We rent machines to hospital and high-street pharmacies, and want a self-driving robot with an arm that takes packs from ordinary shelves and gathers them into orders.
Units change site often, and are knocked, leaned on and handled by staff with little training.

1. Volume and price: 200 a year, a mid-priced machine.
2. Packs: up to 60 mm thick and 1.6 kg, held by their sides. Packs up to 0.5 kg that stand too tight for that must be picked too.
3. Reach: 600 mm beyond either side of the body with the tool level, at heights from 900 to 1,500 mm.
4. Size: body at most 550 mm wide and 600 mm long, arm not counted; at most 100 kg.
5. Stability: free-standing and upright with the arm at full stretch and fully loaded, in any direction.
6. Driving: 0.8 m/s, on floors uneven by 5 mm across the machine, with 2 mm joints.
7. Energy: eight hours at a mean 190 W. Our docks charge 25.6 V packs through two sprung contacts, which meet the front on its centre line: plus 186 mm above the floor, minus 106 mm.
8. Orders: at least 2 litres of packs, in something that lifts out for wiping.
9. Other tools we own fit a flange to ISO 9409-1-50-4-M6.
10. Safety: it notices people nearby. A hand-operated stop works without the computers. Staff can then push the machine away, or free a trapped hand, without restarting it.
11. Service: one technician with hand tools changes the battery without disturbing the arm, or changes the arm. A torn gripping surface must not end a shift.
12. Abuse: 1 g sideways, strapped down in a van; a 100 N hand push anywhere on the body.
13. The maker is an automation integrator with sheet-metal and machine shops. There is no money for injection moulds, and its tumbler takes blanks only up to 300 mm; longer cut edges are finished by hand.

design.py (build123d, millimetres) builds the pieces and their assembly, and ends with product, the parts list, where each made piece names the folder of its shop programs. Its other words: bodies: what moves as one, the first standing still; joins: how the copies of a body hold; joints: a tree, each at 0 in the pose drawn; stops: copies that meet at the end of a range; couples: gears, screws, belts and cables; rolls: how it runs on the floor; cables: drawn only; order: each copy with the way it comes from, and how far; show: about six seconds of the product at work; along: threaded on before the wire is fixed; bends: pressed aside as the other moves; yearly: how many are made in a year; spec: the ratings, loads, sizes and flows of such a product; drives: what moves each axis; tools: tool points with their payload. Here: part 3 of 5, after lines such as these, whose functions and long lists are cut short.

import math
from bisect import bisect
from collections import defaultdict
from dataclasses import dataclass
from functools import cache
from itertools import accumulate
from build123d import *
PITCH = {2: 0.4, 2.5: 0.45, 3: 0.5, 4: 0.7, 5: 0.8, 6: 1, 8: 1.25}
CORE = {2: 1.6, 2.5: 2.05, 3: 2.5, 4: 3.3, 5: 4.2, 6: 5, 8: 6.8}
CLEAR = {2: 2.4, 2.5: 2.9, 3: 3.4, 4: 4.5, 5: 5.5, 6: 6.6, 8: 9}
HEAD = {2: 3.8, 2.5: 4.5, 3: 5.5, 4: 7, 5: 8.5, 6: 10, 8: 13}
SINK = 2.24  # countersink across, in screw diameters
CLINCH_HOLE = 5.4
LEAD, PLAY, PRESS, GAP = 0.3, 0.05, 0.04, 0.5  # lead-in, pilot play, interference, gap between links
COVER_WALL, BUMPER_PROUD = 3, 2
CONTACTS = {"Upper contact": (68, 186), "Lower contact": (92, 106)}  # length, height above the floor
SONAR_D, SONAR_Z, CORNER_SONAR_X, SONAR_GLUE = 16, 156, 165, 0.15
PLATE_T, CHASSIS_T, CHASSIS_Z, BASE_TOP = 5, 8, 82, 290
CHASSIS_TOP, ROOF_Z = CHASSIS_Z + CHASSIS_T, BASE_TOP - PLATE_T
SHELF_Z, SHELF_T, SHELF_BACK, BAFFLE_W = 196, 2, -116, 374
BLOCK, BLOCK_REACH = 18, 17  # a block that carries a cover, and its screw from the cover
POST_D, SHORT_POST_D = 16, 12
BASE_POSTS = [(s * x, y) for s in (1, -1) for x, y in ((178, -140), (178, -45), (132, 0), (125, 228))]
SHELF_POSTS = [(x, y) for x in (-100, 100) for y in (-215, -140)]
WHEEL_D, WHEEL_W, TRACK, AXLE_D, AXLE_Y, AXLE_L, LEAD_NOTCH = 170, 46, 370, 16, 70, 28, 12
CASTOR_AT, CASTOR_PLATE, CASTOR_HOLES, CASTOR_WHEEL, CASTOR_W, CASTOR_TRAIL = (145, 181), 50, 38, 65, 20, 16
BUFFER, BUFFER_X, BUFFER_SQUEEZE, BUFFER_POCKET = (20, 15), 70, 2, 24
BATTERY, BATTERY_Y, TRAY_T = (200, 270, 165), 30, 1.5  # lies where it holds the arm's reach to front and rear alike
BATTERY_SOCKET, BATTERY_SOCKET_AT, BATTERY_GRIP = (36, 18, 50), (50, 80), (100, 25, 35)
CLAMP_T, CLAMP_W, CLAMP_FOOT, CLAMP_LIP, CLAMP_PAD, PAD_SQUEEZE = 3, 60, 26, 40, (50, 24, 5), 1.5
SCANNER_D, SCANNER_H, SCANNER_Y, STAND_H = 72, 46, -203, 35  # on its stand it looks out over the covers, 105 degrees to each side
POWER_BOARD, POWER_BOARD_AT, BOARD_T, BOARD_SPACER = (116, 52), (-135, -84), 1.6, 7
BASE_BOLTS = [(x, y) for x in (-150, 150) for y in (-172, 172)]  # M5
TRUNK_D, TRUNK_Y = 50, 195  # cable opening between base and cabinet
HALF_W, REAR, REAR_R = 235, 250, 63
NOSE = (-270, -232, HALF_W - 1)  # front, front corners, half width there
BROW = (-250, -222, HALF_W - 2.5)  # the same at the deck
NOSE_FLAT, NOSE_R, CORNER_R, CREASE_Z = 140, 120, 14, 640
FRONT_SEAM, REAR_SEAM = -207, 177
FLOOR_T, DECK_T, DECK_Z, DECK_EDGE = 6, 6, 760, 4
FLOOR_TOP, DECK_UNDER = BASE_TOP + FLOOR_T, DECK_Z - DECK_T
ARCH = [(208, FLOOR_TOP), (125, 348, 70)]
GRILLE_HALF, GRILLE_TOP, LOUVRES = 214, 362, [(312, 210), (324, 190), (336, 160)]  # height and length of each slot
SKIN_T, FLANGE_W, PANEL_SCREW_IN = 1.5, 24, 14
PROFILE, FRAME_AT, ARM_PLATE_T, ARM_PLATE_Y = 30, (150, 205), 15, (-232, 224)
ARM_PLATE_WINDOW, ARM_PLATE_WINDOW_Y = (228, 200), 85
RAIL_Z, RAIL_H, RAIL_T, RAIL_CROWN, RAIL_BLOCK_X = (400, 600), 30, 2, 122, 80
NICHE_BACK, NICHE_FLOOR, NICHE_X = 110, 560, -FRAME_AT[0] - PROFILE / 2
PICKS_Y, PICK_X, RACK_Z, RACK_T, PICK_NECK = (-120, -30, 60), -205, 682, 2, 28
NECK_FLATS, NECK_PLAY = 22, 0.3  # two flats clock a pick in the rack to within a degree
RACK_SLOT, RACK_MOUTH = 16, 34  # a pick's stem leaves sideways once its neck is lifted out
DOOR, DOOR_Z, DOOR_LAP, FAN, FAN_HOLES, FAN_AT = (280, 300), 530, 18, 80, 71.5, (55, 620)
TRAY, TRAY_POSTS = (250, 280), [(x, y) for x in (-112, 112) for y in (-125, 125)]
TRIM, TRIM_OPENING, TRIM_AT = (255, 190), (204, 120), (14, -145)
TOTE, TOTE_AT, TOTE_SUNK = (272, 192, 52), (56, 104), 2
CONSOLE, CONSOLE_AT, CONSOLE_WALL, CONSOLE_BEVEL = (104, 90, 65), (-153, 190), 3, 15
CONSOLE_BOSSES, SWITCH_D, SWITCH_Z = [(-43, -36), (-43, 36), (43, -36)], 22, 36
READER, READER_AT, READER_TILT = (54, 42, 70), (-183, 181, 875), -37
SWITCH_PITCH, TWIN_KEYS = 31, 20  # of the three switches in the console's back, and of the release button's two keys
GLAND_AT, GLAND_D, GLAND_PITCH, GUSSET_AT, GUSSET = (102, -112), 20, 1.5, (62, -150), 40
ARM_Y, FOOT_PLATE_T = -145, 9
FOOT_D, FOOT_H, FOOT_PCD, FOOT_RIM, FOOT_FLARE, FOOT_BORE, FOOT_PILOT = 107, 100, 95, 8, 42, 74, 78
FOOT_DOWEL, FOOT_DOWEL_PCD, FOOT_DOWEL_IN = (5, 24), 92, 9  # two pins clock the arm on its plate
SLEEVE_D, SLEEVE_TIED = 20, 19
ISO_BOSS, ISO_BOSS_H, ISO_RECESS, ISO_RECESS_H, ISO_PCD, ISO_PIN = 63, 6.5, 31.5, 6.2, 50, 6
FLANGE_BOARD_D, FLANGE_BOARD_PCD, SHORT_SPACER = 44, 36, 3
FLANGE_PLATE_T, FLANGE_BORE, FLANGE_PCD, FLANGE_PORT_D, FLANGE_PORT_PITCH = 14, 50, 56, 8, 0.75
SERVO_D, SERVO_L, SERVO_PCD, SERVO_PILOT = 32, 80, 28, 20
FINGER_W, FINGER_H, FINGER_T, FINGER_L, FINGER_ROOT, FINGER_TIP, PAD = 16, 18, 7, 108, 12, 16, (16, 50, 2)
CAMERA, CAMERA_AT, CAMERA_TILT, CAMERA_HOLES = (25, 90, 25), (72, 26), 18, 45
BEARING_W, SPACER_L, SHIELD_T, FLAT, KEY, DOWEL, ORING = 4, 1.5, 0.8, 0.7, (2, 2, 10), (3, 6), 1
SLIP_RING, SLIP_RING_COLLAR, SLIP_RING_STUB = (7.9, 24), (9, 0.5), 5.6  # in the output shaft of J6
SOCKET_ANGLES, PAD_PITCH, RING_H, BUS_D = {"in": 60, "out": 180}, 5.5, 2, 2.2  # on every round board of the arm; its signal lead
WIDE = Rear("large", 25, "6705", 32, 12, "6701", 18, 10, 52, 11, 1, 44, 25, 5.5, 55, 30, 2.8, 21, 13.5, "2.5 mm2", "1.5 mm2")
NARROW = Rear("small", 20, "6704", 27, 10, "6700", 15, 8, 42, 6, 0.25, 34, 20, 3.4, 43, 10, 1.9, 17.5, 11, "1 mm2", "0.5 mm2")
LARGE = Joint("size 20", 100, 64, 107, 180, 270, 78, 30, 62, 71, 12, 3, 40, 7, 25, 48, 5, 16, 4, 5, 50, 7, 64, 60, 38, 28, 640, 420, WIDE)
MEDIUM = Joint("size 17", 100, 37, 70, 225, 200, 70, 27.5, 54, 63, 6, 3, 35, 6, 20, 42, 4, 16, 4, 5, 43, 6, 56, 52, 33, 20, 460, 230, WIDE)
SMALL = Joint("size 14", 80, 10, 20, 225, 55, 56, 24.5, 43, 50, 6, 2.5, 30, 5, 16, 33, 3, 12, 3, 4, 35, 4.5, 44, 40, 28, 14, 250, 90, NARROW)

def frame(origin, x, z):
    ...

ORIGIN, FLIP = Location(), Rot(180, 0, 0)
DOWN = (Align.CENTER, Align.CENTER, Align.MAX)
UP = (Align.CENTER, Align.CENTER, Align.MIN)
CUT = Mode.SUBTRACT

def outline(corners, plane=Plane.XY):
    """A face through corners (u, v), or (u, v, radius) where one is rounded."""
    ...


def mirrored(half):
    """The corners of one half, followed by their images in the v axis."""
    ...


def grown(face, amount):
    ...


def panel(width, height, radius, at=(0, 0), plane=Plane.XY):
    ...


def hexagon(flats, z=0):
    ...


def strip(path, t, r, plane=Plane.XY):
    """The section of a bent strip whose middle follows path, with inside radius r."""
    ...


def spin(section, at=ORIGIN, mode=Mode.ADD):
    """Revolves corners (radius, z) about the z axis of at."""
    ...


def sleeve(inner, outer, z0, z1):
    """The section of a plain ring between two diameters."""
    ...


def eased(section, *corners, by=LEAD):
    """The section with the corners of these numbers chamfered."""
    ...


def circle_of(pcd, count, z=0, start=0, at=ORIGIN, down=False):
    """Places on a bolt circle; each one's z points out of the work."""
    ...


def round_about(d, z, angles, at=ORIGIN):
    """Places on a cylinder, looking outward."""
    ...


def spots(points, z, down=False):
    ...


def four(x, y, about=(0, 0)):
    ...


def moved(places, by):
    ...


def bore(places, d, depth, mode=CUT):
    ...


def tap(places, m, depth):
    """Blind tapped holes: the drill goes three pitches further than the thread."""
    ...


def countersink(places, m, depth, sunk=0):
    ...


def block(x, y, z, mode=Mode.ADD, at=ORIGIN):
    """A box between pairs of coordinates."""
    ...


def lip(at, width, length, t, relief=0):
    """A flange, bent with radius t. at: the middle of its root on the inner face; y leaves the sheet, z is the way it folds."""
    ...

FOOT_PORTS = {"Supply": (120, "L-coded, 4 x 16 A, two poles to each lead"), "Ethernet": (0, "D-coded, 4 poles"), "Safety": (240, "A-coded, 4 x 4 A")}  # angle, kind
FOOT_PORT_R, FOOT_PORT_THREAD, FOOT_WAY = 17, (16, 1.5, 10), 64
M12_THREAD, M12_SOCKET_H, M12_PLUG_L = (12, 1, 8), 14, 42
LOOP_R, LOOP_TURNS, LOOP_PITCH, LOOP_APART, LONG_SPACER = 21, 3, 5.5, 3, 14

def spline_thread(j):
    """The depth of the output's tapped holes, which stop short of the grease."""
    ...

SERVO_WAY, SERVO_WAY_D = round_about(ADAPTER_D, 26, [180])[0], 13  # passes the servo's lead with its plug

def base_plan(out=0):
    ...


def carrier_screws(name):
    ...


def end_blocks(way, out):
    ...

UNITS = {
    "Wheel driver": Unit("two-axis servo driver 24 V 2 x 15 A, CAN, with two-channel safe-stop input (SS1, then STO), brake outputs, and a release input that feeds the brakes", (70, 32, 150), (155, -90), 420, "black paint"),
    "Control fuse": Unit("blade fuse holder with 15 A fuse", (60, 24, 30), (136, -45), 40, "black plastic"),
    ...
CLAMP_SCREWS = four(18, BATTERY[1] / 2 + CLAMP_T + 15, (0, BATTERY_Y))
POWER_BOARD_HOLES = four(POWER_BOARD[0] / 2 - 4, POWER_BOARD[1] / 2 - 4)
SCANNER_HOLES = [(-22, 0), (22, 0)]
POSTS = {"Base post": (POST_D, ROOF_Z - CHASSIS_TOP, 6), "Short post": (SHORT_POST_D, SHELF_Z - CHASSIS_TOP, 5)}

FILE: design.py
CASTOR_T = 2.5


def make_castor_plate():
    with BuildPart() as part:
        extrude(panel(CASTOR_PLATE, CASTOR_PLATE, 5), -CASTOR_T)
        spin([(0, -CASTOR_T), (6, -CASTOR_T), (6, -11.1), (10, -11.1), (10, -13), (0, -13)])
        bore(spots(four(CASTOR_HOLES / 2, CASTOR_HOLES / 2), 0), CLEAR[5], CASTOR_T)
    return part.part


CASTOR_AXLE = Pos(0, CASTOR_TRAIL, CASTOR_WHEEL / 2 - CHASSIS_Z) * Rot(0, 90, 0)


def make_castor_fork():
    z, gap = CASTOR_AXLE.position.Z, CASTOR_W / 2 + 1.5
    with BuildPart() as part:
        spin(sleeve(12.1, 38, -11, -CASTOR_T - 0.05))
        for x in (-gap - CASTOR_T, gap):
            extrude(outline([(-12, -10), (12, -10), (CASTOR_TRAIL + 10, z - 7, 6), (CASTOR_TRAIL - 8, z - 7, 6)], Plane.YZ.offset(x)), CASTOR_T)
        bore([CASTOR_AXLE * Pos(0, 0, gap + CASTOR_T)], 6, 2 * (gap + CASTOR_T), Mode.ADD)
    return part.part


def make_castor_wheel():
    w, hub = CASTOR_W / 2, CASTOR_W / 2 + 1.4
    with BuildPart() as part:
        spin([(3.03, -hub), (7, -hub), (7, -w), (CASTOR_WHEEL / 2, -w, 4), (CASTOR_WHEEL / 2, w, 4), (7, w), (7, hub), (3.03, hub)])
    return part.part


BATTERY_POLES = [(BATTERY_SOCKET_AT[0] + x, (BATTERY[1] + BATTERY_SOCKET[1]) / 2, BATTERY_SOCKET_AT[1]) for x in (8, -8)]  # plus, minus


def make_battery():
    """Its rear end has a recessed handle and a shrouded socket, whose plug pulls out upward."""
    end, (w, deep, h), (x, z) = BATTERY[1] / 2, BATTERY_GRIP, BATTERY_SOCKET_AT
    top = BATTERY[2] - 20
    with BuildPart() as part:
        Box(*BATTERY, align=UP)
        fillet(part.edges(), 4)
        block((-w / 2, w / 2), (end - deep, end), (top - h, top), CUT)
        block((-w / 2, w / 2), (end - 6, end), (top - 12, top))
        block((x - BATTERY_SOCKET[0] / 2, x + BATTERY_SOCKET[0] / 2), (end, end + BATTERY_SOCKET[1]), (z - BATTERY_SOCKET[2], z))
    return part.part


def make_battery_tray():
    x = BATTERY[0] / 2 + 1 + TRAY_T / 2
    with BuildPart() as part:
        extrude(strip([(-x, 30), (-x, TRAY_T / 2), (x, TRAY_T / 2), (x, 30)], TRAY_T, TRAY_T, Plane.XZ), BATTERY[1] / 2 + CLAMP_T + CLAMP_FOOT, both=True)
        bore(spots([(x, y - BATTERY_Y) for x, y in CLAMP_SCREWS], TRAY_T), CLEAR[5], TRAY_T)
    return part.part


CLAMP_H = BATTERY[2] + CLAMP_PAD[2] - PAD_SQUEEZE


def make_battery_clamp():
    """Holds one end of the battery; with the rear one off, the battery slides out backward."""
    y, top = BATTERY[1] / 2 + CLAMP_T / 2, CLAMP_H + CLAMP_T / 2
    with BuildPart() as part:
        extrude(strip([(y + CLAMP_FOOT, CLAMP_T / 2), (y, CLAMP_T / 2), (y, top), (y - CLAMP_LIP, top)], CLAMP_T, CLAMP_T, Plane.YZ), CLAMP_W / 2, both=True)
        with BuildSketch():
            with Locations(*[(x, v - BATTERY_Y) for x, v in CLAMP_SCREWS if v > BATTERY_Y]):
                SlotOverall(9, CLEAR[5], rotation=90)
        extrude(amount=CLAMP_T, mode=CUT)
    return part.part


def make_clamp_pad():
    with BuildPart() as part:
        Box(*CLAMP_PAD, align=DOWN)
    return part.part


SHELF_WAY, WAY_D = (-75, -165), 10

def make_scanner_shelf():
    with BuildPart() as part:
        extrude(base_plan(-COVER_WALL - 3.5), SHELF_T)
        split(bisect_by=Plane.XZ.offset(-SHELF_BACK))
        lip(Pos(0, SHELF_BACK, SHELF_T), BAFFLE_W, ROOF_Z - SHELF_Z - SHELF_T - 2, SHELF_T)
        bore(spots([(x, y) for x, y in BASE_POSTS if y < SHELF_BACK], SHELF_T), POST_D + 2, SHELF_T)
        bore(spots(SHELF_POSTS + carrier_screws("Upper contact"), SHELF_T), CLEAR[5], SHELF_T)
        bore(spots(end_blocks(-1, 0) + UNITS["Navigation computer"].screws + [(x, y + SCANNER_Y) for x, y in SCANNER_HOLES], SHELF_T), CLEAR[4], SHELF_T)
        bore(spots([SHELF_WAY], SHELF_T), WAY_D, SHELF_T)
    return part.part


def make_scanner_stand():
    with BuildPart() as part:
        spin(sleeve(SCANNER_D - 6, SCANNER_D, 0, STAND_H))
        block((-SCANNER_D / 2 + 1, SCANNER_D / 2 - 1), (-1.5, 1.5), (0, STAND_H))
        bore(spots(SCANNER_HOLES, STAND_H), 12, STAND_H, Mode.ADD)
        bore(spots(SCANNER_HOLES, STAND_H), CLEAR[4], STAND_H)
    return part.part


def make_scanner():
    r = SCANNER_D / 2
    with BuildPart() as part:
        spin([(0, 0), (r, 0), (r, 16), (r - 2, 16), (r - 2, 18), (r, 18), (r - 1, SCANNER_H, 3), (0, SCANNER_H)])
        bore(spots(SCANNER_HOLES, 0, True), 4, 9)
    return part.part


def make_sonar():
    with BuildPart() as part:
        spin([(0, -18), (SONAR_D / 2, -18), (SONAR_D / 2, 0), (SONAR_D / 2 + 2, 0), (SONAR_D / 2 + 1, 1.2), (0, 1.2)])
    return part.part


def make_power_board():
    with BuildPart() as part:
        extrude(panel(*POWER_BOARD, 2), BOARD_T)
        bore(spots(POWER_BOARD_HOLES, BOARD_T), 2.7, BOARD_T)
    return part.part


# ================================================================ cabinet
def cabinet_plan(front, corner):
    return outline(mirrored([(NOSE_FLAT, front, NOSE_R), (HALF_W, corner, CORNER_R), (HALF_W, REAR, REAR_R)]))


def nose_plan(front, corner, half, wall):
    """The front panel's plan, drawn on past its seam with the forming tool's draft."""
    return grown(outline(mirrored([(NOSE_FLAT, front, NOSE_R), (half, corner, CORNER_R), (half + 6, corner + 150)])), -wall)


@cache
def nose(wall, z0, z1):
    """The upright front, less the brow that leans back above the crease."""
    lean = (BROW[0] - NOSE[0]) / (DECK_Z - CREASE_Z)
    brow = lambda z: Pos(0, 0, z) * nose_plan(BROW[0] - lean * (DECK_Z - z), BROW[1] - lean * (DECK_Z - z), BROW[2] + lean / 8 * (DECK_Z - z), wall)
    with BuildPart() as part:
        extrude(Pos(0, 0, z0) * nose_plan(*NOSE, wall), z1 - z0)
        loft([brow(z0 - 1), brow(z1 + 1)], ruled=True, mode=Mode.INTERSECT)
    return part.part


def arch_outline():
    (x, z), top = ARCH
    return outline(mirrored([(x + (x - top[0]) / 2, z - (top[1] - z) / 2, 7), top]))


def make_front_panel():
    with BuildPart() as part:
        add(nose(0, FLOOR_TOP + GAP, DECK_UNDER - GAP))
        split(bisect_by=Plane.XZ.offset(-FRONT_SEAM))
        add(nose(COVER_WALL, FLOOR_TOP - 1, DECK_UNDER + 1), mode=CUT)
        extrude(Plane.XZ * arch_outline(), -NOSE[0] + 1, mode=CUT)
    return part.part


GRILLE_Y = NOSE[0] + COVER_WALL + GAP + SKIN_T  # its inner face
GRILLE_SCREWS = [(x, GRILLE_Y + 15) for x in (-70, 70)]
SIDE_SCREW_X = HALF_W - PANEL_SCREW_IN
SIDE_SCREWS = {(1, 0): (-160, 140), (1, 1): (-160, 140), (-1, 0): (-160, 140), (-1, 1): (140,)}  # by side, and at floor or deck
PANEL_STUDS = [frame((s * HALF_W, -160, FLOOR_TOP + 9), (0, s, 0), (s, 0, 0)) for s in (-1, 1)]  # a screw low in each side panel
PANEL_LUGS = [at * Pos(0, 0, -SKIN_T) * FLIP for at in PANEL_STUDS]  # behind it, for the lead that drains the panel's static charge
REAR_SCREWS = [(x, REAR - PANEL_SCREW_IN) for x in (-85, 85)]
DOOR_SCREWS = four(DOOR[0] / 2 + DOOR_LAP / 2, DOOR[1] / 2 - 20, (0, DOOR_Z))
FLOOR_UNITS, TRAY_UNITS = ("Vacuum pump", "Vacuum valve", "Converter", "Contactor", "Minus bar", "Brake chopper"), ("Vision computer", "Network switch", "Safety relay")
FLOOR_SCREWS = [p for name in FLOOR_UNITS for p in UNITS[name].screws]  # from above: with the tray out, they are reached through the door
TRIM_SCREWS = four(TRIM[0] / 2 - 13, TRIM[1] / 2 - 20, TRIM_AT)
NICHE_SCREWS = [frame((NICHE_X, y, DECK_UNDER - ARM_PLATE_T / 2), (0, 1, 0), (-1, 0, 0)) for y in (-165, -75, 15)]
DECK_SCREWS = [(-157, -222), (157, -222), (-145, 100), (145, -30)]
CONSOLE_WAY, CONSOLE_WAY_D, BUSH_ROOM = (-141, 168), 22, 6
# Snap-in cable bushes: hole, and thickness of the wall
BUSHES = {"Shelf bush": (WAY_D, SHELF_T), "Trunk bush": (TRUNK_D, PLATE_T), "Console bush": (CONSOLE_WAY_D, ARM_PLATE_T), "Adapter bush": (SERVO_WAY_D, 6.2)}
BACK = Plane((0, REAR, 0), x_dir=(-1, 0, 0), z_dir=(0, 1, 0))


def panel_screws(level):
    return [(side * SIDE_SCREW_X, y) for side in (1, -1) for y in SIDE_SCREWS[side, level]] + REAR_SCREWS


def make_grille():
    y, slope = GRILLE_Y - SKIN_T / 2, (NOSE[1] - NOSE[0]) / (NOSE[2] - NOSE_FLAT)
    knee, foot = NOSE_FLAT - 0.8, FLOOR_TOP + 2 * SKIN_T
    with BuildPart() as part:
        extrude(strip(mirrored([(GRILLE_HALF, y + slope * (GRILLE_HALF - knee)), (knee, y)]), SKIN_T, NOSE_R - COVER_WALL - GAP - SKIN_T, Plane.XY.offset(FLOOR_TOP + GAP)), GRILLE_TOP - FLOOR_TOP - GAP)
        lip(frame((0, GRILLE_Y, foot), (1, 0, 0), (0, 1, 0)), 190, FLANGE_W, SKIN_T, 2)
        for z, length in LOUVRES:
            extrude(panel(length, 5, 2.4, (0, z), Plane.XZ.offset(-GRILLE_Y)), SKIN_T, mode=CUT)
        bore(spots(GRILLE_SCREWS, FLOOR_TOP + SKIN_T), CLEAR[4], SKIN_T)
    return part.part


def make_cabinet_floor():
    with BuildPart() as part:
        extrude(cabinet_plan(*NOSE[:2]), FLOOR_T)
        bore([Pos(0, TRUNK_Y, FLOOR_T)], TRUNK_D + BUSH_ROOM, FLOOR_T)
        bore(spots(BASE_BOLTS, FLOOR_T), CLEAR[5], FLOOR_T)
        bore(spots(GRILLE_SCREWS + FLOOR_SCREWS, FLOOR_T), 4, FLOOR_T)
        countersink(spots(four(*FRAME_AT), 0, True), 8, FLOOR_T)
        countersink(spots(TRAY_POSTS, 0, True), 5, FLOOR_T)
        countersink(spots(panel_screws(0), 0, True), 4, FLOOR_T)
    return part.part


FRAME_L, SLOT_LIP, SLOT_W, SLOT_FLOOR = DECK_UNDER - ARM_PLATE_T - FLOOR_TOP, 2.2, 8.2, 6


def profile_corners():
    """A 30 x 30 profile with four 8 mm T-slots."""
    h = PROFILE / 2
    side = mirrored([(SLOT_W / 2, -h), (SLOT_W / 2, SLOT_LIP - h), (8.2, SLOT_LIP - h), (8.2, 4.8 - h), (4, -SLOT_FLOOR)])[::-1]
    side = [*side, (h - 1, -h), (h, 1 - h)]
    return [(x * c - y * s, x * s + y * c) for c, s in ((1, 0), (0, 1), (-1, 0), (0, -1)) for x, y in side]


def make_frame_post():
    with BuildPart() as part:
        extrude(outline(profile_corners()), FRAME_L)
        bore([Pos(0, 0, FRAME_L)], CORE[8], FRAME_L)
        bore([FLIP, Pos(0, 0, FRAME_L)], 8, 18)
    return part.part


def make_slot_nut():
    with BuildPart() as part:
        extrude(outline(mirrored([(3.9, -0.6), (3.9, -SLOT_LIP), (7.6, -SLOT_LIP), (7.6, -4.6), (5, -7)]), Plane.XZ), 8, both=True)
        bore([ORIGIN], 5, 7)
    return part.part


RAIL_FOOT_Y, RAIL_CROWN_Y = -FRAME_AT[1] - PROFILE / 2, NOSE[0] + COVER_WALL + BLOCK


def make_panel_rail():
    foot, crown = RAIL_FOOT_Y - RAIL_T / 2, RAIL_CROWN_Y + RAIL_T / 2
    with BuildPart() as part:
        extrude(strip(mirrored([(FRAME_AT[0] + PROFILE / 2, foot), (RAIL_CROWN, foot), (RAIL_CROWN, crown)]), RAIL_T, RAIL_T), RAIL_H / 2, both=True)
        bore([Pos(s * FRAME_AT[0], RAIL_FOOT_Y, 0) * Rot(-90, 0, 0) for s in (1, -1)], CLEAR[5], RAIL_T)
        bore([Pos(s * RAIL_BLOCK_X, RAIL_CROWN_Y + RAIL_T, 0) * Rot(-90, 0, 0) for s in (1, -1)], CLEAR[4], RAIL_T)
    return part.part


ARM_BOLTS = [(p.position.X, p.position.Y + ARM_Y) for p in circle_of(FOOT_PCD, 4, start=45)]
ARM_DOWELS = [(s * FOOT_DOWEL_PCD / 2, ARM_Y) for s in (1, -1)]
GUSSET_SCREW = (GUSSET_AT[0] + 12, GUSSET_AT[1])


def make_arm_plate():
    t = ARM_PLATE_T
    with BuildPart() as part:
        extrude(panel(-2 * NICHE_X, ARM_PLATE_Y[1] - ARM_PLATE_Y[0], 4, (0, sum(ARM_PLATE_Y) / 2)), t)
        extrude(panel(*ARM_PLATE_WINDOW, 20, (0, ARM_PLATE_WINDOW_Y)), t, mode=CUT)
        bore([Pos(0, ARM_Y, t)], FOOT_WAY, t)
        bore([Pos(*GLAND_AT, t)], GLAND_D, t)
        bore([Pos(*CONSOLE_WAY, t)], CONSOLE_WAY_D, t)
        countersink(spots(four(*FRAME_AT), t), 8, t)
        bore(spots(ARM_BOLTS, t), 6, t)
        bore(spots(ARM_DOWELS, t), FOOT_DOWEL[0], FOOT_DOWEL_IN)
        bore(spots([GUSSET_SCREW], t), 5, t)
        bore(spots(TRIM_SCREWS + DECK_SCREWS, t), 4, t)
        tap([Pos(0, 0, t - DECK_UNDER) * p for p in NICHE_SCREWS], 4, 10)
    return part.part


def make_side_panel(side):
    x, low, high = side * (HALF_W - SKIN_T / 2), FLOOR_TOP + SKIN_T / 2, DECK_UNDER - SKIN_T / 2
    with BuildPart() as part:
        path = [(side * (HALF_W - FLANGE_W), low), (x, low), (x, high), (side * (HALF_W - FLANGE_W), high)]
        extrude(strip(path, SKIN_T, SKIN_T, Plane.XZ.offset(-REAR_SEAM + GAP)), REAR_SEAM - FRONT_SEAM - 2 * GAP)
        if side < 0:
            block((-HALF_W - 1, 0), (FRONT_SEAM, NICHE_BACK + GAP), (NICHE_FLOOR - GAP, DECK_Z), CUT)
        for level, z in enumerate((FLOOR_TOP + SKIN_T, DECK_UNDER)):
            bore(spots([(side * SIDE_SCREW_X, y) for y in SIDE_SCREWS[side, level]], z), CLINCH_HOLE, SKIN_T)
        bore([PANEL_STUDS[side > 0]], CLEAR[4], SKIN_T)
    return part.part


def make_rear_panel():
    x, y = HALF_W - SKIN_T / 2, REAR - SKIN_T / 2
    with BuildPart() as part:
        extrude(strip(mirrored([(x, REAR_SEAM), (x, y)]), SKIN_T, REAR_R - SKIN_T, Plane.XY.offset(FLOOR_TOP)), DECK_UNDER - FLOOR_TOP)
        lip(frame((0, REAR - SKIN_T, FLOOR_TOP + 2 * SKIN_T), (-1, 0, 0), (0, -1, 0)), 300, FLANGE_W - SKIN_T, SKIN_T, 2)
        lip(frame((0, REAR - SKIN_T, DECK_UNDER - 2 * SKIN_T), (1, 0, 0), (0, -1, 0)), 300, FLANGE_W - SKIN_T, SKIN_T, 2)
        extrude(panel(*DOOR, 8, (0, DOOR_Z), BACK), -SKIN_T, mode=CUT)
        bore([Location(BACK) * p for p in spots(DOOR_SCREWS, 0)], CLINCH_HOLE, SKIN_T)
        bore(spots(REAR_SCREWS, FLOOR_TOP + SKIN_T) + spots(REAR_SCREWS, DECK_UNDER), CLINCH_HOLE, SKIN_T)
    return part.part


FANS, FAN_T = [(s * FAN_AT[0], FAN_AT[1]) for s in (1, -1)], 25


def make_service_door():
    """Drawn flat, with y up"""
    with BuildPart() as part:
        extrude(panel(DOOR[0] + 2 * DOOR_LAP, DOOR[1] + DOOR_LAP, 8, (0, DOOR_Z)), SKIN_T)
        for x, z in FANS:
            for k in range(-3, 4):
                extrude(panel(2 * math.sqrt(37**2 - (9 * abs(k) + 2) ** 2), 5, 2.4, (x, z + 9 * k)), SKIN_T, mode=CUT)
            bore(spots(four(FAN_HOLES / 2, FAN_HOLES / 2, (x, z)), SKIN_T), CLEAR[4], SKIN_T)
        for k in range(5):
            extrude(panel(190, 5, 2.4, (0, DOOR_Z - DOOR[1] / 2 + 25 + 11 * k)), SKIN_T, mode=CUT)
        bore(spots(DOOR_SCREWS, SKIN_T), CLEAR[4], SKIN_T)
    return part.part


def make_fan():
    with BuildPart() as part:
        extrude(panel(FAN, FAN, 4), -FAN_T)
        spin(sleeve(32, FAN - 4, -FAN_T, 0), mode=CUT)
        for k in range(4):
            block((15, FAN / 2 - 1), (-2, 2), (-3, 0), at=Rot(0, 0, 90 * k))
        for k in range(7):
            block((15, FAN / 2 - 4), (-9, 9), (-0.6, 0.6), at=Pos(0, 0, -14) * Rot(0, 0, 360 / 7 * k) * Rot(40, 0, 0))
        bore(spots(four(FAN_HOLES / 2, FAN_HOLES / 2), 0), 4.3, FAN_T)
    return part.part


TRAY_Z, EQUIPMENT_T = FLOOR_TOP + POSTS["Short post"][1], 2


def make_equipment_tray():
    y = TRAY[1] / 2
    with BuildPart() as part:
        extrude(strip([(-y, -14), (-y, EQUIPMENT_T / 2), (y, EQUIPMENT_T / 2), (y, -14)], EQUIPMENT_T, EQUIPMENT_T, Plane.YZ), TRAY[0] / 2, both=True)
        bore(spots(TRAY_POSTS, EQUIPMENT_T), CLEAR[5], EQUIPMENT_T)
        bore(spots([p for name in TRAY_UNITS for p in UNITS[name].screws], EQUIPMENT_T), CLEAR[4], EQUIPMENT_T)
    return part.part


NICHE_FRONT = FRONT_SEAM + GAP
# Beside each pick its recoil hose stands in a smooth well, which opens upward through the rack. The hose runs straight out over the well's round lip,
# and draws itself back in; a union in the well's floor holds its end
WELL_X, WELL_OFF, WELL_BORE, WELL_D, WELL_L, WELL_FLOOR, WELL_PLAY = -198, 45, 37, 40, 215, 12, 0.3
WELL_LIP, WELL_SOCKET, WELL_EAR, WELL_TUBE = (46, 3), (43, 12), (20, -19), (2 - WELL_L - WELL_FLOOR, -2)
COIL_R, COIL_TURNS, COIL_PITCH, COIL_LEAD = 14, 28, 6, 26  # 2.5 m of heat-set tube, good for a pull of 2 m
UNION_THREAD, UNION_HEAD = (14, 1, 22), (17, 4)
WELLS = spots([(WELL_X, y - WELL_OFF) for y in PICKS_Y], RACK_Z)
WELL_SCREWS, UNION_SEAT = [at * Pos(*WELL_EAR) for at in WELLS], Pos(0, 0, -WELL_L - UNION_HEAD[1])


def make_niche():
    x, front, back = NICHE_X - SKIN_T / 2, NICHE_FRONT + SKIN_T / 2, NICHE_BACK - SKIN_T / 2
    with BuildPart() as part:
        extrude(strip([(-HALF_W, front), (x, front), (x, back), (-HALF_W, back)], SKIN_T, SKIN_T, Plane.XY.offset(NICHE_FLOOR)), DECK_UNDER - NICHE_FLOOR)
        root = frame((NICHE_X - SKIN_T, (front + back) / 2, NICHE_FLOOR + 2 * SKIN_T), (0, 1, 0), (-1, 0, 0))
        lip(root, back - front - 12, HALF_W + NICHE_X - SKIN_T, SKIN_T, 2)
        bore(moved(NICHE_SCREWS, SKIN_T), CLEAR[4], SKIN_T)
        bore(moved(WELLS, NICHE_FLOOR + SKIN_T - RACK_Z), WELL_D + 1, SKIN_T)
    return part.part


def make_pick_rack():
    x, edge = NICHE_X - SKIN_T - RACK_T / 2, PICK_X - 26
    with BuildSketch() as seat:
        Circle(PICK_NECK / 2 + 0.25)
        Rectangle(NECK_FLATS + NECK_PLAY, 2 * PICK_NECK, mode=Mode.INTERSECT)
        add(outline(mirrored([(RACK_SLOT / 2, 0), (RACK_SLOT / 2, PICK_NECK / 2 + 2, 4), (RACK_MOUTH / 2, PICK_X - edge + 1)])))
    with BuildPart() as part:
        extrude(strip([(x, DECK_UNDER), (x, RACK_Z - RACK_T / 2), (edge, RACK_Z - RACK_T / 2)], RACK_T, RACK_T, Plane.XZ.offset(-PICKS_Y[2] - 30)), PICKS_Y[2] - PICKS_Y[0] + WELL_OFF + 60)
        for y in PICKS_Y:
            extrude(Pos(PICK_X, y, RACK_Z - RACK_T) * Rot(0, 0, 90) * seat.sketch, RACK_T, mode=CUT)
        bore(WELLS, WELL_SOCKET[0] + 0.5, RACK_T)
        bore(WELL_SCREWS, 3, RACK_T)
        bore(moved(NICHE_SCREWS, SKIN_T + RACK_T), CLEAR[4], RACK_T)
    return part.part


def make_hose_well():
    with BuildPart() as part:
        spin(sleeve(WELL_BORE, WELL_D, *WELL_TUBE))
    return part.part


def make_well_mouth():
    """Its bore runs on from the tube's without a step. The well hangs by its lip, whose underside is z = 0, and a screw through the ear keeps it down."""
    (lip_d, h), (d, deep), seat, top = WELL_LIP, WELL_SOCKET, (WELL_D + WELL_PLAY) / 2, WELL_TUBE[1]
    with BuildPart() as part:
        spin(eased([(seat, -deep), (d / 2, -deep), (d / 2, 0), (lip_d / 2, 0), (lip_d / 2, h), (WELL_BORE / 2, h, 4), (WELL_BORE / 2, top), (seat, top)], 0, 1))
        with BuildSketch():
            SlotCenterPoint(Vector(WELL_EAR) / 2, WELL_EAR, 8)
            Circle(lip_d / 2 - 0.3, mode=CUT)
        extrude(amount=h)
        bore(spots([WELL_EAR], h), CLEAR[3], h)
    return part.part


def make_well_floor():
    """A pocket keeps the union from turning, so that a hose is changed by its nut alone."""
    spigot, bottom = (WELL_BORE - WELL_PLAY) / 2, -WELL_L - WELL_FLOOR
    with BuildPart() as part:
        spin(eased([(0, bottom), (WELL_D / 2, bottom), (WELL_D / 2, WELL_TUBE[0]), (spigot, WELL_TUBE[0]), (spigot, -WELL_L), (0, -WELL_L)], 1, 4, by=1))
        spin(sleeve(UNION_HEAD[0] + 7, 2 * spigot - 4, bottom, -WELL_L - 2), mode=CUT)
        extrude(hexagon(UNION_HEAD[0] + 0.4, -WELL_L), -UNION_HEAD[1], mode=CUT)
        bore([UNION_SEAT], UNION_THREAD[0] + 0.5, WELL_FLOOR)
    return part.part


def make_hose_union():
    with BuildPart() as part:
        extrude(hexagon(UNION_HEAD[0]), UNION_HEAD[1])
        bore([ORIGIN], UNION_THREAD[0], UNION_THREAD[2], Mode.ADD)
        bore([Pos(0, 0, UNION_HEAD[1])], 4, UNION_HEAD[1] + UNION_THREAD[2])
    return part.part


def make_union_nut():
    with BuildPart() as part:
        extrude(hexagon(UNION_HEAD[0]), -UNION_HEAD[1])
        bore([ORIGIN], UNION_THREAD[0], UNION_HEAD[1])
    return part.part


PICK_BODY_D, PICK_BODY_H, PICK_HEAD_D, PICK_HEAD_H, PICK_SPIGOT, PICK_PORT_Z, PICK_NECK_H = 46, 56, 32, 24, 12, 34, 8
PICK_FLATS, PICK_CHANNEL, CHANNEL_WALL = PICK_HEAD_D + 2, FINGER_H + 1, 3  # the fingers pass the head, and lie in two channels of the body, whose edges are chamfered
PICK_PORT = round_about(PICK_BODY_D, PICK_PORT_Z, [180])[0]


def pick_body_section():
    r = PICK_BODY_D / 2
    return eased([(0, -PICK_NECK_H), (PICK_NECK / 2 - 5, -PICK_NECK_H), (PICK_NECK / 2, -3), (PICK_NECK / 2, 0), (r, 0), (r, PICK_BODY_H - 8), (r - 8, PICK_BODY_H), (0, PICK_BODY_H)], 4, by=1)


def make_pick_body():
    side, floor = PICK_CHANNEL / 2, PICK_FLATS / 2
    with BuildPart() as part:
        spin(pick_body_section())
        for at in (ORIGIN, Rot(0, 0, 180)):
            extrude(at * outline(mirrored([(side, floor), (side, floor + CHANNEL_WALL), (side + 4, floor + CHANNEL_WALL + 4)])), PICK_BODY_H, mode=CUT)
            block((-PICK_NECK, PICK_NECK), (NECK_FLATS / 2, PICK_NECK), (-PICK_NECK_H, 0), CUT, at)
        bore([Pos(0, 0, PICK_BODY_H)], PICK_SPIGOT, 12)
        tap([Pos(0, 0, -PICK_NECK_H) * FLIP], 8, 12)
        bore([Pos(0, 0, -PICK_NECK_H) * FLIP], CORE[8], PICK_NECK_H + PICK_PORT_Z + 3)
        tap([PICK_PORT], 5, 7)
        bore([PICK_PORT], CORE[5], PICK_BODY_D / 2)
    return part.part


def pick_head_section():
    spigot, r = (PICK_SPIGOT + PRESS) / 2, PICK_HEAD_D / 2
    return eased([(0, -10), (spigot, -10), (spigot, 0), (r - 5, 0), (r - 5, 4), (r, 7), (r, PICK_HEAD_H), (0, PICK_HEAD_H)], 1, 6, by=1)


def make_pick_head():
    with BuildPart() as part:
        spin(pick_head_section())
    return part.part


def make_pick_stem():
    """A sprung stem with its bellows cup, hanging from z = 0."""
    with BuildPart() as part:
        spin([(1.5, 10), (4, 10), (4, 0), (7, 0), (7, -6), (6, -6), (6, -40), (3.5, -40), (3.5, -72), (6, -72), (6, -78), (10, -82), (7, -86), (12, -92), (11, -92), (5, -86), (1.5, -84)])
    return part.part


def deck_outline():
    return cabinet_plan(BROW[0] - 1, BROW[1] - 1)


def deck_notch():
    return outline([(-HALF_W - 15, NICHE_FRONT + SKIN_T), (NICHE_X - SKIN_T, NICHE_FRONT + SKIN_T, 6), (NICHE_X - SKIN_T, NICHE_BACK - SKIN_T, 6), (-HALF_W - 15, NICHE_BACK - SKIN_T)])


def tote_pocket():
    return panel(TOTE[0] + 5, TOTE[1] + 5, 6, TOTE_AT)


def console_screws():
    return [(CONSOLE_AT[0] + x, CONSOLE_AT[1] + y) for x, y in CONSOLE_BOSSES]


def make_deck():
    with BuildPart() as part:
        extrude(deck_outline(), DECK_T)
        extrude(deck_notch(), DECK_T, mode=CUT)
        fillet(part.edges().group_by(Axis.Z)[-1], DECK_EDGE)
        extrude(panel(*TRIM_OPENING, 8, TRIM_AT), DECK_T, mode=CUT)
        extrude(Pos(0, 0, DECK_T) * tote_pocket(), -TOTE_SUNK, mode=CUT)
        bore(spots([CONSOLE_WAY], DECK_T), CONSOLE_WAY_D + BUSH_ROOM, DECK_T)
        bore(spots(TRIM_SCREWS, DECK_T), CLEAR[4], DECK_T)
        bore(spots(console_screws(), DECK_T), CLEAR[3], DECK_T)
        countersink(spots(panel_screws(1) + DECK_SCREWS, DECK_T), 4, DECK_T)
    return part.part


def make_trim_frame():
    with BuildPart() as part:
        extrude(panel(*TRIM, 16, TRIM_AT), SKIN_T)
        extrude(panel(*TRIM_OPENING, 8, TRIM_AT), SKIN_T, mode=CUT)
        bore(spots(TRIM_SCREWS, SKIN_T), CLEAR[4], SKIN_T)
    return part.part


def make_tote():
    t = SKIN_T
    with BuildPart() as part:
        Box(TOTE[0] - 4 * t, TOTE[1] - 4 * t, t, align=UP)
        for turn, across, along in ((0, *TOTE[:2]), (90, *TOTE[1::-1]), (180, *TOTE[:2]), (270, *TOTE[1::-1])):
            lip(Rot(0, 0, turn) * Pos(0, along / 2 - 2 * t, t), across - 4 * t - 1, TOTE[2] - t, t)
        bore([Pos(-85, -TOTE[1] / 2, 34) * Rot(90, 0, 0)], 14, t)  # finger hole
    return part.part


def make_edge_trim():
    with BuildPart() as part:
        extrude(outline(mirrored([(SKIN_T / 2, 0), (SKIN_T / 2, -6), (2.5, -6), (2.5, 2, 2)]), Plane.YZ), TOTE[0] / 2 - 4, both=True)
    return part.part


SWITCHES = {"Stop button": frame((-CONSOLE[0] / 2, -12, SWITCH_Z), (0, 1, 0), (-1, 0, 0))}
SWITCHES |= {name: frame((k * SWITCH_PITCH, CONSOLE[1] / 2, SWITCH_Z), (1, 0, 0), (0, 1, 0)) for k, name in enumerate(("Reset button", "Main switch", "Release button"), -1)}
READER_FOOT = [(READER_AT[0] - CONSOLE_AT[0] + x, READER_AT[1] + READER[1] / 2 + 15 - CONSOLE_AT[1]) for x in (-4, 12)]
READER_WAY, READER_PLUGS = (9, -9), [Pos(x, -READER[2] / 2 - 12, READER[1] / 2) * Rot(90, 0, 0) for x in (-4, 14)]


def make_console():
    w, d, h = CONSOLE
    side = lambda wall: outline([(-w / 2 + wall, 0), (w / 2 - wall, 0), (w / 2 - wall, h - CONSOLE_BEVEL - wall / 2, 4), (w / 2 - CONSOLE_BEVEL - wall / 2, h - wall, 4), (-w / 2 + wall, h - wall, 3)], Plane.XZ)
    with BuildPart() as part:
        extrude(side(0), d / 2, both=True)
        extrude(side(CONSOLE_WALL), d / 2 - CONSOLE_WALL, both=True, mode=CUT)
        for x, y in CONSOLE_BOSSES:
            block((x - 7, x + 7), (y - 7, y + 7), (0, 14))
        bore(spots(CONSOLE_BOSSES, 0, True), 2.2, 14)
        bore(spots(READER_FOOT, h - 1), 8, 9, Mode.ADD)
        bore(spots(READER_FOOT, h), 2.2, 10)
        bore(spots([READER_WAY], h), 22, CONSOLE_WALL)
        bore(list(SWITCHES.values()), SWITCH_D + 0.4, CONSOLE_WALL)
    return part.part


def make_switch(name):
    """A 22 mm panel switch."""
    r = SWITCH_D / 2
    knob = [(14, 4), (7, 4), (7, 10), (17, 10), (17, 19, 6), (0, 20)] if name == "Stop button" else [(14, 3), (9, 4), (9, 7), (0, 7)]
    body = [(0, -32), (r - 1, -32), (r - 1, -12), (r, -12), (r, 0)]
    with BuildPart() as part:
        if name == "Release button":  # a key for the arm over one for the wheels
            spin([*body, (0, 0)])
            extrude(panel(28, 28 + TWIN_KEYS, 13), 4)
            bore(spots([(0, s * TWIN_KEYS / 2) for s in (1, -1)], 7), 16, 3, Mode.ADD)
        else:
            spin([*body, (14, 0), *knob])
    return part.part


READER_BACK = Pos(READER_AT[0], READER_AT[1] + READER[1] / 2, READER_AT[2]) * Rot(0, READER_TILT, 0) * Rot(90, 0, 0)
READER_HOLES, READER_BRACKET_T = [(-10, -10), (10, 10)], 2


def make_reader():
    with BuildPart() as part:
        extrude(panel(READER[0], READER[2], 7), READER[1])
        chamfer(part.edges().group_by(Axis.Z)[-1], 3)
        bore(READER_PLUGS, 11, 12, Mode.ADD)
        bore(spots(READER_HOLES, 0, True), 3, 6)
    return part.part


def make_reader_bracket():
    t, y, z = READER_BRACKET_T, READER_AT[1] + READER[1] / 2, DECK_Z + CONSOLE[2]
    with BuildPart() as part:
        extrude(strip([(y + 24, z + t / 2), (y + t / 2, z + t / 2), (y + t / 2, READER_AT[2] + 24)], t, t, Plane.YZ.offset(READER_AT[0] - 18)), 38)
        bore([READER_BACK * p for p in spots(READER_HOLES, 0)], CLEAR[3], t)
        bore(spots([(x + CONSOLE_AT[0], v + CONSOLE_AT[1]) for x, v in READER_FOOT], z + t), CLEAR[3], t)
    return part.part


def make_gland():
    with BuildPart() as part:
        spin([(8, -ARM_PLATE_T), (GLAND_D / 2, -ARM_PLATE_T), (GLAND_D / 2, 0), (14, 0), (14, 10), (12, 12), (12, 34), (15, 38), (15, 62, 3), (SLEEVE_D / 2 + 0.2, 62), (SLEEVE_D / 2 + 0.2, 12), (8, 12)])
    return part.part


def make_cable_bush(name):
    hole, wall = BUSHES[name]
    r, end = hole / 2 - 0.05, -wall - 3
    with BuildPart() as part:
        spin([(r - 1, end), (r - 0.2, end), (r + 0.4, -wall - 0.5), (r + 0.4, -wall - 0.1), (r, -wall - 0.1), (r, 0), (r + 2, 0), (r + 1.5, 1.2), (r - 1, 1.2)])
        for at in (Rot(0, 0, 45), Rot(0, 0, 135)):
            block((-hole, hole), (-0.5, 0.5), (end, 0), CUT, at)
    return part.part


def make_gusset():
    with BuildPart() as part:
        extrude(outline([(0, 0), (GUSSET, 0), (GUSSET, GUSSET), (GUSSET - 5, GUSSET), (0, 5)], Plane.XZ), 14, both=True)
        block((-1, GUSSET - 4), (-11, 11), (4, GUSSET + 1), CUT)
        for x, z, size in ((19, 9, 6), (31, 20, 6)):
            extrude(outline([(x - size, z - size / 2), (x + size / 2, z - size / 2), (x + size / 2, z + size)], Plane.XZ), 15, both=True, mode=CUT)
        bore([Pos(GUSSET_SCREW[0] - GUSSET_AT[0], 0, 4)], CLEAR[5], 4)
    return part.part


# ================================================================ standard parts
def make_screw(name):
    kind, size = name.split()
    m, length = (float(v) for v in size.lstrip("M").split("x"))
    with BuildPart() as part:
        shank, top = [(0, -length), (0.39 * m, -length), (m / 2, 0.12 * m - length)], 0
        if kind == "ISO4762":
            head, top = [(m / 2, 0), (HEAD[m] / 2, 0), (HEAD[m] / 2, 0.9 * m), (HEAD[m] / 2 - 0.1 * m, m), (0, m)], m
        elif kind == "ISO7380":
            r = (0.95 if m < 6 else 0.875) * m
            head, top = [(m / 2, 0), (r, 0), (r, 0.08 * m), (0.85 * r, 0.3 * m), (0.4 * m, 0.55 * m), (0, 0.55 * m)], 0.55 * m
        elif kind == "ISO10642":
            head = [(m / 2, (1 - SINK) * m / 2), (SINK * m / 2, 0), (0, 0)]
        elif kind == "TAPPING":
            shank = [(0, -length), (0.1 * m, -length), (m / 2, 0.8 * m - length)]
            head, top = [(m / 2, 0), (0.95 * m, 0), (0.95 * m, 0.45 * m), (0.62 * m, 0.83 * m), (0, 0.83 * m)], 0.83 * m
        else:
            head = [(m / 2, 0), (0, 0)]
        spin(shank + head)
        with BuildSketch(Plane.XY.offset(top)):
            RegularPolygon((0.4 if kind == "ISO4762" else 0.25 if kind == "ISO4026" else 0.31) * m, 6, major_radius=False)
        extrude(amount=-0.45 * m, mode=CUT)
    return part.part


def make_dowel(d, length):
    with BuildPart() as part:
        spin(eased(sleeve(0, d, 0, length), 1, 2))
    return part.part


def make_lock_nut():
    with BuildPart() as part:
        with BuildSketch():
            RegularPolygon(3.5, 6, major_radius=False)
        extrude(amount=3.2)
        spin([(0, 3.2), (3.3, 3.2), (2.8, 5), (0, 5)])
        bore([Pos(0, 0, 5)], 4, 5)
    return part.part


def make_clinch_nut():
    with BuildPart() as part:
        spin([(2, -0.9), (CLINCH_HOLE / 2, -0.9), (CLINCH_HOLE / 2, 0), (3.95, 0), (3.95, 2), (2, 2)])
    return part.part


def make_lamp():
    with BuildPart() as part:
        spin([(0, 0), (2.9, 0), (2.9, 1), (2.5, 1), (2.5, 8.6, 2.4), (0, 8.6)])
        block((-1.5, 1.5), (-0.25, 0.25), (-4, 0))
    return part.part


# ================================================================ the list of pieces
ALU, CAST, SHEET_ALU, STEEL, SHEET_STEEL = "aluminium 6061-T6", "aluminium A356", "aluminium 5052-H32", "mild steel S235", "steel DC01"
WHITE, GREY, BLACK = "#f1f1ee paint", "#96979c paint", "#1b1b1f paint"
pieces = {}


def made(material, finish, *names, folder=None):
    for name in names:
        pieces[name] = {"folder": folder or name.lower().replace(" ", "_"), "material": material, "finish": finish}


def bought(name, what, finish, grams, material="steel", **more):
    pieces[name] = {"bought": what, "finish": finish, "material": material, "grams": grams, **more}


def threads(places, m, depth, male=False, pitch=None):
    return [{"male": male, "d": m, "pitch": pitch or PITCH[m], "from": list(p.position), "to": list((p * Pos(0, 0, -depth)).position)} for p in places]


made(STEEL, BLACK, "Chassis", "Top plate", "Castor beam")
made(SHEET_STEEL, BLACK, "Battery tray", "Battery clamp", "Scanner shelf", "Grille", "Pick rack", "Reader bracket")
made(SHEET_STEEL, "zinc steel", "Panel rail")
made(ALU, "aluminium", "Short post", "Cover mount", "Wheel carrier", "Pivot block", "Beam block", "Forearm hub", "Foot plate", "Flange plate")
made("aluminium 6063-T6", "aluminium", "Frame post")
made("steel C45", "blackened steel", "Pinion")
made("steel C45", "steel", "Pivot shaft", "Beam pin")
made("phosphor bronze", "bronze", "Pivot bush")
made("ABS", "#1f1e25 plastic", "Front cover", "Rear cover", "Cover block")
made("ABS", "#b9bcbc paint", "Left flank", "Right flank")
made("ABS", "#f1f1ee plastic", "Front panel", "Deck")
made("PETG", "#6a55f0 plastic", "Left light guide", "Right light guide")
made("brass C260", "silver", *CONTACTS)
made("FR4", "green", "Power board", "Controller board", "Flange board")
made(SHEET_ALU, WHITE, "Cabinet floor", "Left panel", "Right panel", "Rear panel", "Service door", "Niche")
made(SHEET_ALU, "aluminium", "Equipment tray")
made(SHEET_ALU, "#c3c8c8 paint", "Trim frame")
made(SHEET_ALU, "#d9dce2 paint", "Tote")
made(ALU, BLACK, "Base post", "Arm plate", "Tool adapter", "Gripper body", "Gripper head", "Gripper cover", "Finger", "Pick body")
made("PA12", BLACK, "Console", "Camera mount")
made("aluminium 6063-T6", BLACK, "Hose well")
made("PA12", "black plastic", "Well mouth", "Well floor")
made("PA12", "#8a9096 paint", "Scanner stand")
made("acetal (POM)", "black plastic", "Elbow ring", "Wrist ring", "Contact carrier")
made("brass C360", "#cfc8a8 nickel", "Pick head")
made("brass C360", "brass", "Rack")
made("rubber NBR", "black rubber", "Finger pad")
made(ALU, WHITE, "Foot", "Flange housing")

made(CAST, WHITE, "Shoulder", "Upper arm", "Elbow", "Forearm", "Wrist")
made("stainless steel 304", "#8d99a3 paint", "Name plate")
made("PA12", GREY, "J1 cap", "J2 cap", "J3 cap", "J4 cap", "J5 cap", "Shoulder cap", "Elbow cap", "Forearm cap")
made("PA12", "white plastic", "Sleeve saddle")
for j in (LARGE, MEDIUM, SMALL):
    made(ALU, "aluminium", f"Motor housing {j.name}", f"Bearing plate {j.name}", f"Motor shaft {j.name}", f"Output shaft {j.name}", f"Output flange {j.name}")
    gear = f"long-cup high-torque strain wave reducer {j.name}, {j.ratio}:1, for a mean load of {j.rated} Nm and peaks of {j.peak} Nm, with crossed-roller output bearing"
    bought(f"Circular spline {j.name}", gear, "steel", round(0.48 * j.gear_grams))
    bought(f"Flexspline {j.name}", gear, "steel", round(0.4 * j.gear_grams),
           threads=threads(circle_of(j.out_pcd, 6, j.spline_top), j.out_m, spline_thread(j)) + threads(circle_of(j.out_pcd, 2, j.spline_top, 30), 3, spline_thread(j)))
    bought(f"Wave generator {j.name}", gear, "steel", round(0.12 * j.gear_grams))
    motor = f"frameless servo motor {j.stator_d} x {j.stator_l}, 24 V {j.watts} W"
    bought(f"Stator {j.name}", motor, "copper", round(0.78 * j.motor_grams))
    bought(f"Rotor {j.name}", motor, "blackened steel", round(0.22 * j.motor_grams))
    pieces[f"Gear O-ring {j.name}"] = {"bought": f"ORING {j.pilot_d}x{ORING}"}
for r in (WIDE, NARROW):
    made(ALU, "aluminium", f"Rotor spacer {r.name}")
    made(SHEET_STEEL, "zinc steel", f"Shield {r.name}")
    made("FR4", "green", f"Drive board {r.name}")
    brake = f"spring-applied brake {r.brake_nm} Nm, 24 V 4 W"
    bought(f"Brake {r.name}", brake, "blackened steel", 105 if r is WIDE else 38)
    bought(f"Brake disc {r.name}", brake, "steel", 14 if r is WIDE else 6)
    for number, inside, outside in ((r.bearing, r.shaft_d, r.bearing_d), (r.tube_bearing, r.tube_d, r.tube_bearing_d)):
        for ring, share in (("inner", 0.08), ("outer", 0.16)):
            bought(f"Bearing {number} {ring} ring", f"thin ball bearing {number} 2RS C3, {inside} x {outside} x {BEARING_W}", "steel", round(share * inside, 1))
    bought(f"Shaft seal {r.name}", f"PTFE rotary seal with O-ring, {r.journal_d} x {r.bearing_d} x 3", "black rubber", 2, "rubber NBR")
    bought(f"Code disc {r.name}", f"reflective code disc {r.disc_d} on an aluminium hub, D-bore {r.journal_d} with shoulder", "aluminium", 7 if r is WIDE else 4, "aluminium")
    bought(f"Output magnet ring {r.name}", f"two-pole encoder magnet ring on a keyed aluminium hub, {r.ring_seat} x {r.ring_d} x {RING_H}", "dark grey paint", 4 if r is WIDE else 3, "aluminium")
    bought(f"Lead clamp {r.name}", f"slit three-hole cable insert for a {r.board_bore} hole", "black rubber", 0.5, "rubber")
    pieces[f"Flange O-ring {r.name}"] = {"bought": f"ORING {r.spigot_d}x{ORING}"}
for name, u in UNITS.items():
    bought(name, u.bought, u.finish, u.grams, "aluminium", threads=[] if u.feet else threads(spots(u.holes, 0, True), 4, 9))
HUB_MOTOR, CASTOR = f"hub servo motor, {WHEEL_D} mm tyre, 24 V 150 W, with encoder and brake", f"swivel castor, {CASTOR_WHEEL} mm polyurethane wheel, 90 kg"
SERVO = f"servo with planetary gearbox, power-off brake and CAN driver, {SERVO_D} mm, 24 V 20 W, 1.2 Nm"
bought("Hub stator", HUB_MOTOR, "steel", 1500)
bought("Hub wheel", HUB_MOTOR, "black rubber", 1700, "rubber")
bought("Castor plate", CASTOR, "zinc steel", 70)
bought("Castor fork", CASTOR, "zinc steel", 120)
bought("Castor wheel", CASTOR, "dark grey plastic", 100, "TPU")
bought("Servo", SERVO, "blackened steel", 290, threads=threads(circle_of(SERVO_PCD, 2, 0, 90), 3, 6))
bought("Servo shaft", SERVO, "steel", 10)
bought("Servo plug", "keyed, latching angled plug, 4 poles, 2 A, moulded on a 200 mm lead", "black plastic", 0.3, "PA6")
CAPSULE = f"capsule slip ring {SLIP_RING[0]} x {SLIP_RING[1]}, 12 gold rings of 2 A: five for plus, five for minus, two for CAN"
bought("Slip ring case", CAPSULE, "steel", 3)
bought("Slip ring core", CAPSULE, "black plastic", 2, "PBT")
bought("Slip ring grommet", f"grommet for a {NARROW.board_bore} hole", "black rubber", 0.4, "rubber")
for name, (_, kind) in FOOT_PORTS.items():
    (m, pitch, length), (nut, fine, deep) = FOOT_PORT_THREAD, M12_THREAD
    bought(f"{name} socket", f"M12 panel connector with leads, {kind}, M{m}x{pitch}", "steel", 22, "brass",
           threads=threads([ORIGIN], m, length, True, pitch) + threads([Pos(0, 0, M12_SOCKET_H)], nut, deep + 2, True, fine))
    bought(f"{name} plug", f"M12 cable connector, {kind}", "black plastic", 25, "PA6", threads=threads([ORIGIN], nut, deep, False, fine))
bought("Lead clip", "P-clip with a flat eye 9 x 2.6, for M2.5", "white plastic", 0.4, "PA6")
bought("Beam buffer", f"rubber buffer {BUFFER[0]} x {BUFFER[1]}, 75 N/mm, with M6 stud", "black rubber", 12, "rubber", threads=threads([ORIGIN], 6, CHASSIS_T, True))
bought("Hose union", "push-in bulkhead union for 6 mm tube, M14x1", "steel", 20, "brass", threads=threads([ORIGIN], UNION_THREAD[0], UNION_THREAD[2], True, UNION_THREAD[1]))
bought("Union nut", "thin nut M14x1", "steel", 3, "brass", threads=threads([ORIGIN], UNION_THREAD[0], UNION_HEAD[1], False, UNION_THREAD[1]))
bought("Battery", "LiFePO4 battery 25.6 V 60 Ah with 80 A protection, thermistor, handle, and a shrouded socket with remote switch input", "blue plastic", 13500, "ABS")
bought("Laser scanner", "2D laser scanner 12 V 4 W", "#202024 plastic", 260, "PC", threads=threads(spots(SCANNER_HOLES, 0, True), 4, 9))
bought("Ultrasonic sensor", "ultrasonic sensor 12 V 0.3 W, beam 120 degrees wide", "#3a3a40 plastic", 8, "ABS")
bought("Fan", "fan 80 x 25, 24 V 2 W", "black plastic", 80, "PBT")
bought("Clamp pad", "self-adhesive EPDM foam pad 50 x 24 x 5", "black rubber", 1, "foam")
bought("Slot nut", "T-slot nut 8 M5", "zinc steel", 6, threads=threads([Pos(0, 0, -0.6)], 5, 6.4))
bought("Pick stem", "sprung suction stem M8 with 24 mm bellows cup", "black rubber", 35, "aluminium", threads=threads([Pos(0, 0, 10)], 8, 10, True))
bought("Edge trim", "clip-on edge trim for 1.5 mm sheet", "black rubber", 12, "rubber EPDM")
bought("Stop button", "22 mm mushroom stop button, two channels, 24 V 2 A", "#9c1c22 plastic", 45, "PA6", threads=threads([ORIGIN], SWITCH_D, 12, True, 1))
bought("Main switch", "22 mm latching switch 24 V 5 A", "steel", 35, threads=threads([ORIGIN], SWITCH_D, 12, True, 1))
for name, kind in (("Reset button", "push button"), ("Release button", "twin push button")):
    bought(name, f"22 mm {kind}, 24 V 5 A", "black plastic", 25, "PA6", threads=threads([ORIGIN], SWITCH_D, 12, True, 1))
bought("Switch nut", "ring nut M22x1", "black plastic", 2, "PA6", threads=threads([Pos(0, 0, 4)], SWITCH_D, 4, False, 1))
bought("Code reader", "fixed bar code reader 12 V 5 W", "#23469b paint", 240, "aluminium", threads=threads(spots(READER_HOLES, 0, True), 3, 6))
bought("Sleeve gland", "conduit gland M20x1.5 with strain relief for 20 mm sleeve", "black plastic", 25, "PA6", threads=threads([ORIGIN], GLAND_D, ARM_PLATE_T, True, GLAND_PITCH))
for name, (hole, wall) in BUSHES.items():
    bought(name, f"snap-in cable bush for a {hole} mm hole in a {wall} mm wall", "black plastic", round(hole / 20, 1), "PA6")
bought("Corner bracket", "die-cast corner bracket 40 x 40", "aluminium", 24, "aluminium")
bought("Camera", "stereo depth camera 90 x 25 x 25, USB 5 V 3 W", "#202024 paint", 75, "aluminium", threads=threads(spots([(0, s * CAMERA_HOLES / 2) for s in (1, -1)], 0, True), 3, 4))
bought("Suction cup", "bellows suction cup 20 mm, M5", "black rubber", 6, "rubber NBR", threads=threads([ORIGIN], 5, 4, True))
bought("Tube elbow M3", "push-in elbow M3 for 4 mm tube", "black plastic", 2, "PBT", threads=threads([ORIGIN], 3, 2.9, True))
bought("Tube elbow M5", "push-in elbow M5 for 6 mm tube", "black plastic", 5, "PBT", threads=threads([ORIGIN], 5, 4.5, True))
bought("Tube branch", "push-in branch, one 6 mm tube to three 4 mm tubes, on an M5 stud", "black plastic", 6, "PBT", threads=threads([ORIGIN], 5, 4.5, True))
bought("Vacuum sensor", "vacuum sensor 24 V 0.5 W, 0 to 10 V out, with 4 mm push-in port", "#d8d8d4 plastic", 10, "PBT")
bought("Wrist button", "lit push button M8x0.75, 24 V", "#5fe0b0 plastic", 3, "PC", threads=threads([ORIGIN], FLANGE_PORT_D, 10, True, FLANGE_PORT_PITCH))
bought("Tool socket", "M8 panel socket with angled plug, 6 poles, 24 V 2 A", "steel", 18, "brass", threads=threads([ORIGIN], FLANGE_PORT_D, 10, True, FLANGE_PORT_PITCH))
bought("Cable tie", "cable tie 4 mm", "black plastic", 1, "PA6")
bought("Arm tie", "cable tie 4 x 250", "white plastic", 1, "PA6")
bought("Sleeve tie", "cable tie 4 x 100", "white plastic", 0.4, "PA6")
bought("Lead tie", "cable tie 2.5 mm", "white plastic", 0.2, "PA6")
bought("Board spacer", f"spacer 2.7 x 4.5 x {BOARD_SPACER}", "brass", 0.6, "brass")
bought("Short spacer", f"spacer 2.7 x 4.5 x {SHORT_SPACER}", "brass", 0.3, "brass")
bought("Long spacer", f"spacer 2.7 x 4.5 x {LONG_SPACER}", "brass", 1.2, "brass")
bought("Ring lug", "crimp ring lug M4 for 2.5 mm2, bent square", "silver", 1, "copper")
bought("Shaft washer", "large washer ISO 7093 M8", "zinc steel", 6)
bought("Rotor key", "parallel key DIN 6885 A 2 x 2 x 10", "steel", 0.3)
pieces["Lamp"] = {"bought": "LED 5", "finish": "#6a55f0 plastic"}
pieces["Lock nut"] = {"bought": "ISO10511 M4"}
pieces["Clinch nut"] = {"bought": "CLINCH M4"}
pieces["Joint dowel"] = {"bought": f"ISO2338 {DOWEL[0]}x{DOWEL[1]}"}
pieces["Foot dowel"] = {"bought": f"ISO2338 {FOOT_DOWEL[0]}x{FOOT_DOWEL[1]}"}
pieces["Tool dowel"] = {"bought": f"ISO2338 {ISO_PIN}x12"}

# ================================================================ where each copy stands, and the order of assembly
places, bodies, joins, joints, couples, drives, stops, cables = defaultdict(list), defaultdict(list, base=[]), [], [], [], [], [], []
SCREW_NAMES = {"ISO4762": "Cap screw", "ISO7380": "Button screw", "ISO10642": "Countersunk screw", "ISO4026": "Set screw", "TAPPING": "Tapping screw"}
X, Y, Z = Vector(1, 0, 0), Vector(0, 1, 0), Vector(0, 0, 1)


def put(name, at=ORIGIN, body="base"):
    places[name].append(at)
    bodies[body].append(f"{name}-{len(places[name])}")
    return bodies[body][-1]


def put_all(name, ats, body="base"):
    return [put(name, at, body) for at in ats]


def axis_of(at):
    return (at * Pos(Z)).position - at.position


def step(copies, way=None, travel=60):
    copies = [copies] if isinstance(copies, str) else copies
    return {"put": copies} if way is None else {"put": copies, "from": list(way), "travel": travel}


def group(name, steps, way, travel):
    return [{"group": name, "steps": steps}, step("@" + name, way, travel)]


def screws(standard, ats, body="base", at=ORIGIN, room=10):
    """Steps that drive a screw at each place. Those of the arm, the tool and the running gear are grade 12.9, and set with thread lock."""
    kind, size = standard.split()
    name, by_way = f"{SCREW_NAMES[kind]} {size}", defaultdict(list)
    pieces[name] = {"bought": standard}
    for p in ats:
        by_way[tuple(round(v, 6) for v in axis_of(at * p))].append(put(name, at * p, body))
    return [step(copies, way, float(size.split("x")[1]) + room) for way, copies in by_way.items()]


def join(kind, host, *copies):
    joins.extend([c, host, kind] for c in copies)


def hinge(name, on, moves, at, **more):
    joints.append({"name": name, "type": "hinge", "on": on, "moves": moves, "at": list(at.position), "axis": list(axis_of(at)), **more})


def blocks(host, ats):
    copies = put_all("Cover block", ats)
    join("glue", host, *copies)
    return copies


def bushes_in(host, name, ats, body="base"):
    copies = put_all(name, ats, body)
    join("snap", host, *copies)
    return step(copies, axis_of(ats[0]), BUSHES[name][1] + 6)


def mount(name, z, under, standard, way=1):
    """Steps that screw a bought box to a plate whose near face is at z and whose far face is at under."""
    u = UNITS[name]
    return [step(put(name, Pos(*u.at, z) * (ORIGIN if way > 0 else FLIP)), Z * way, u.size[2]), *screws(standard, spots(u.screws, under, way > 0))]
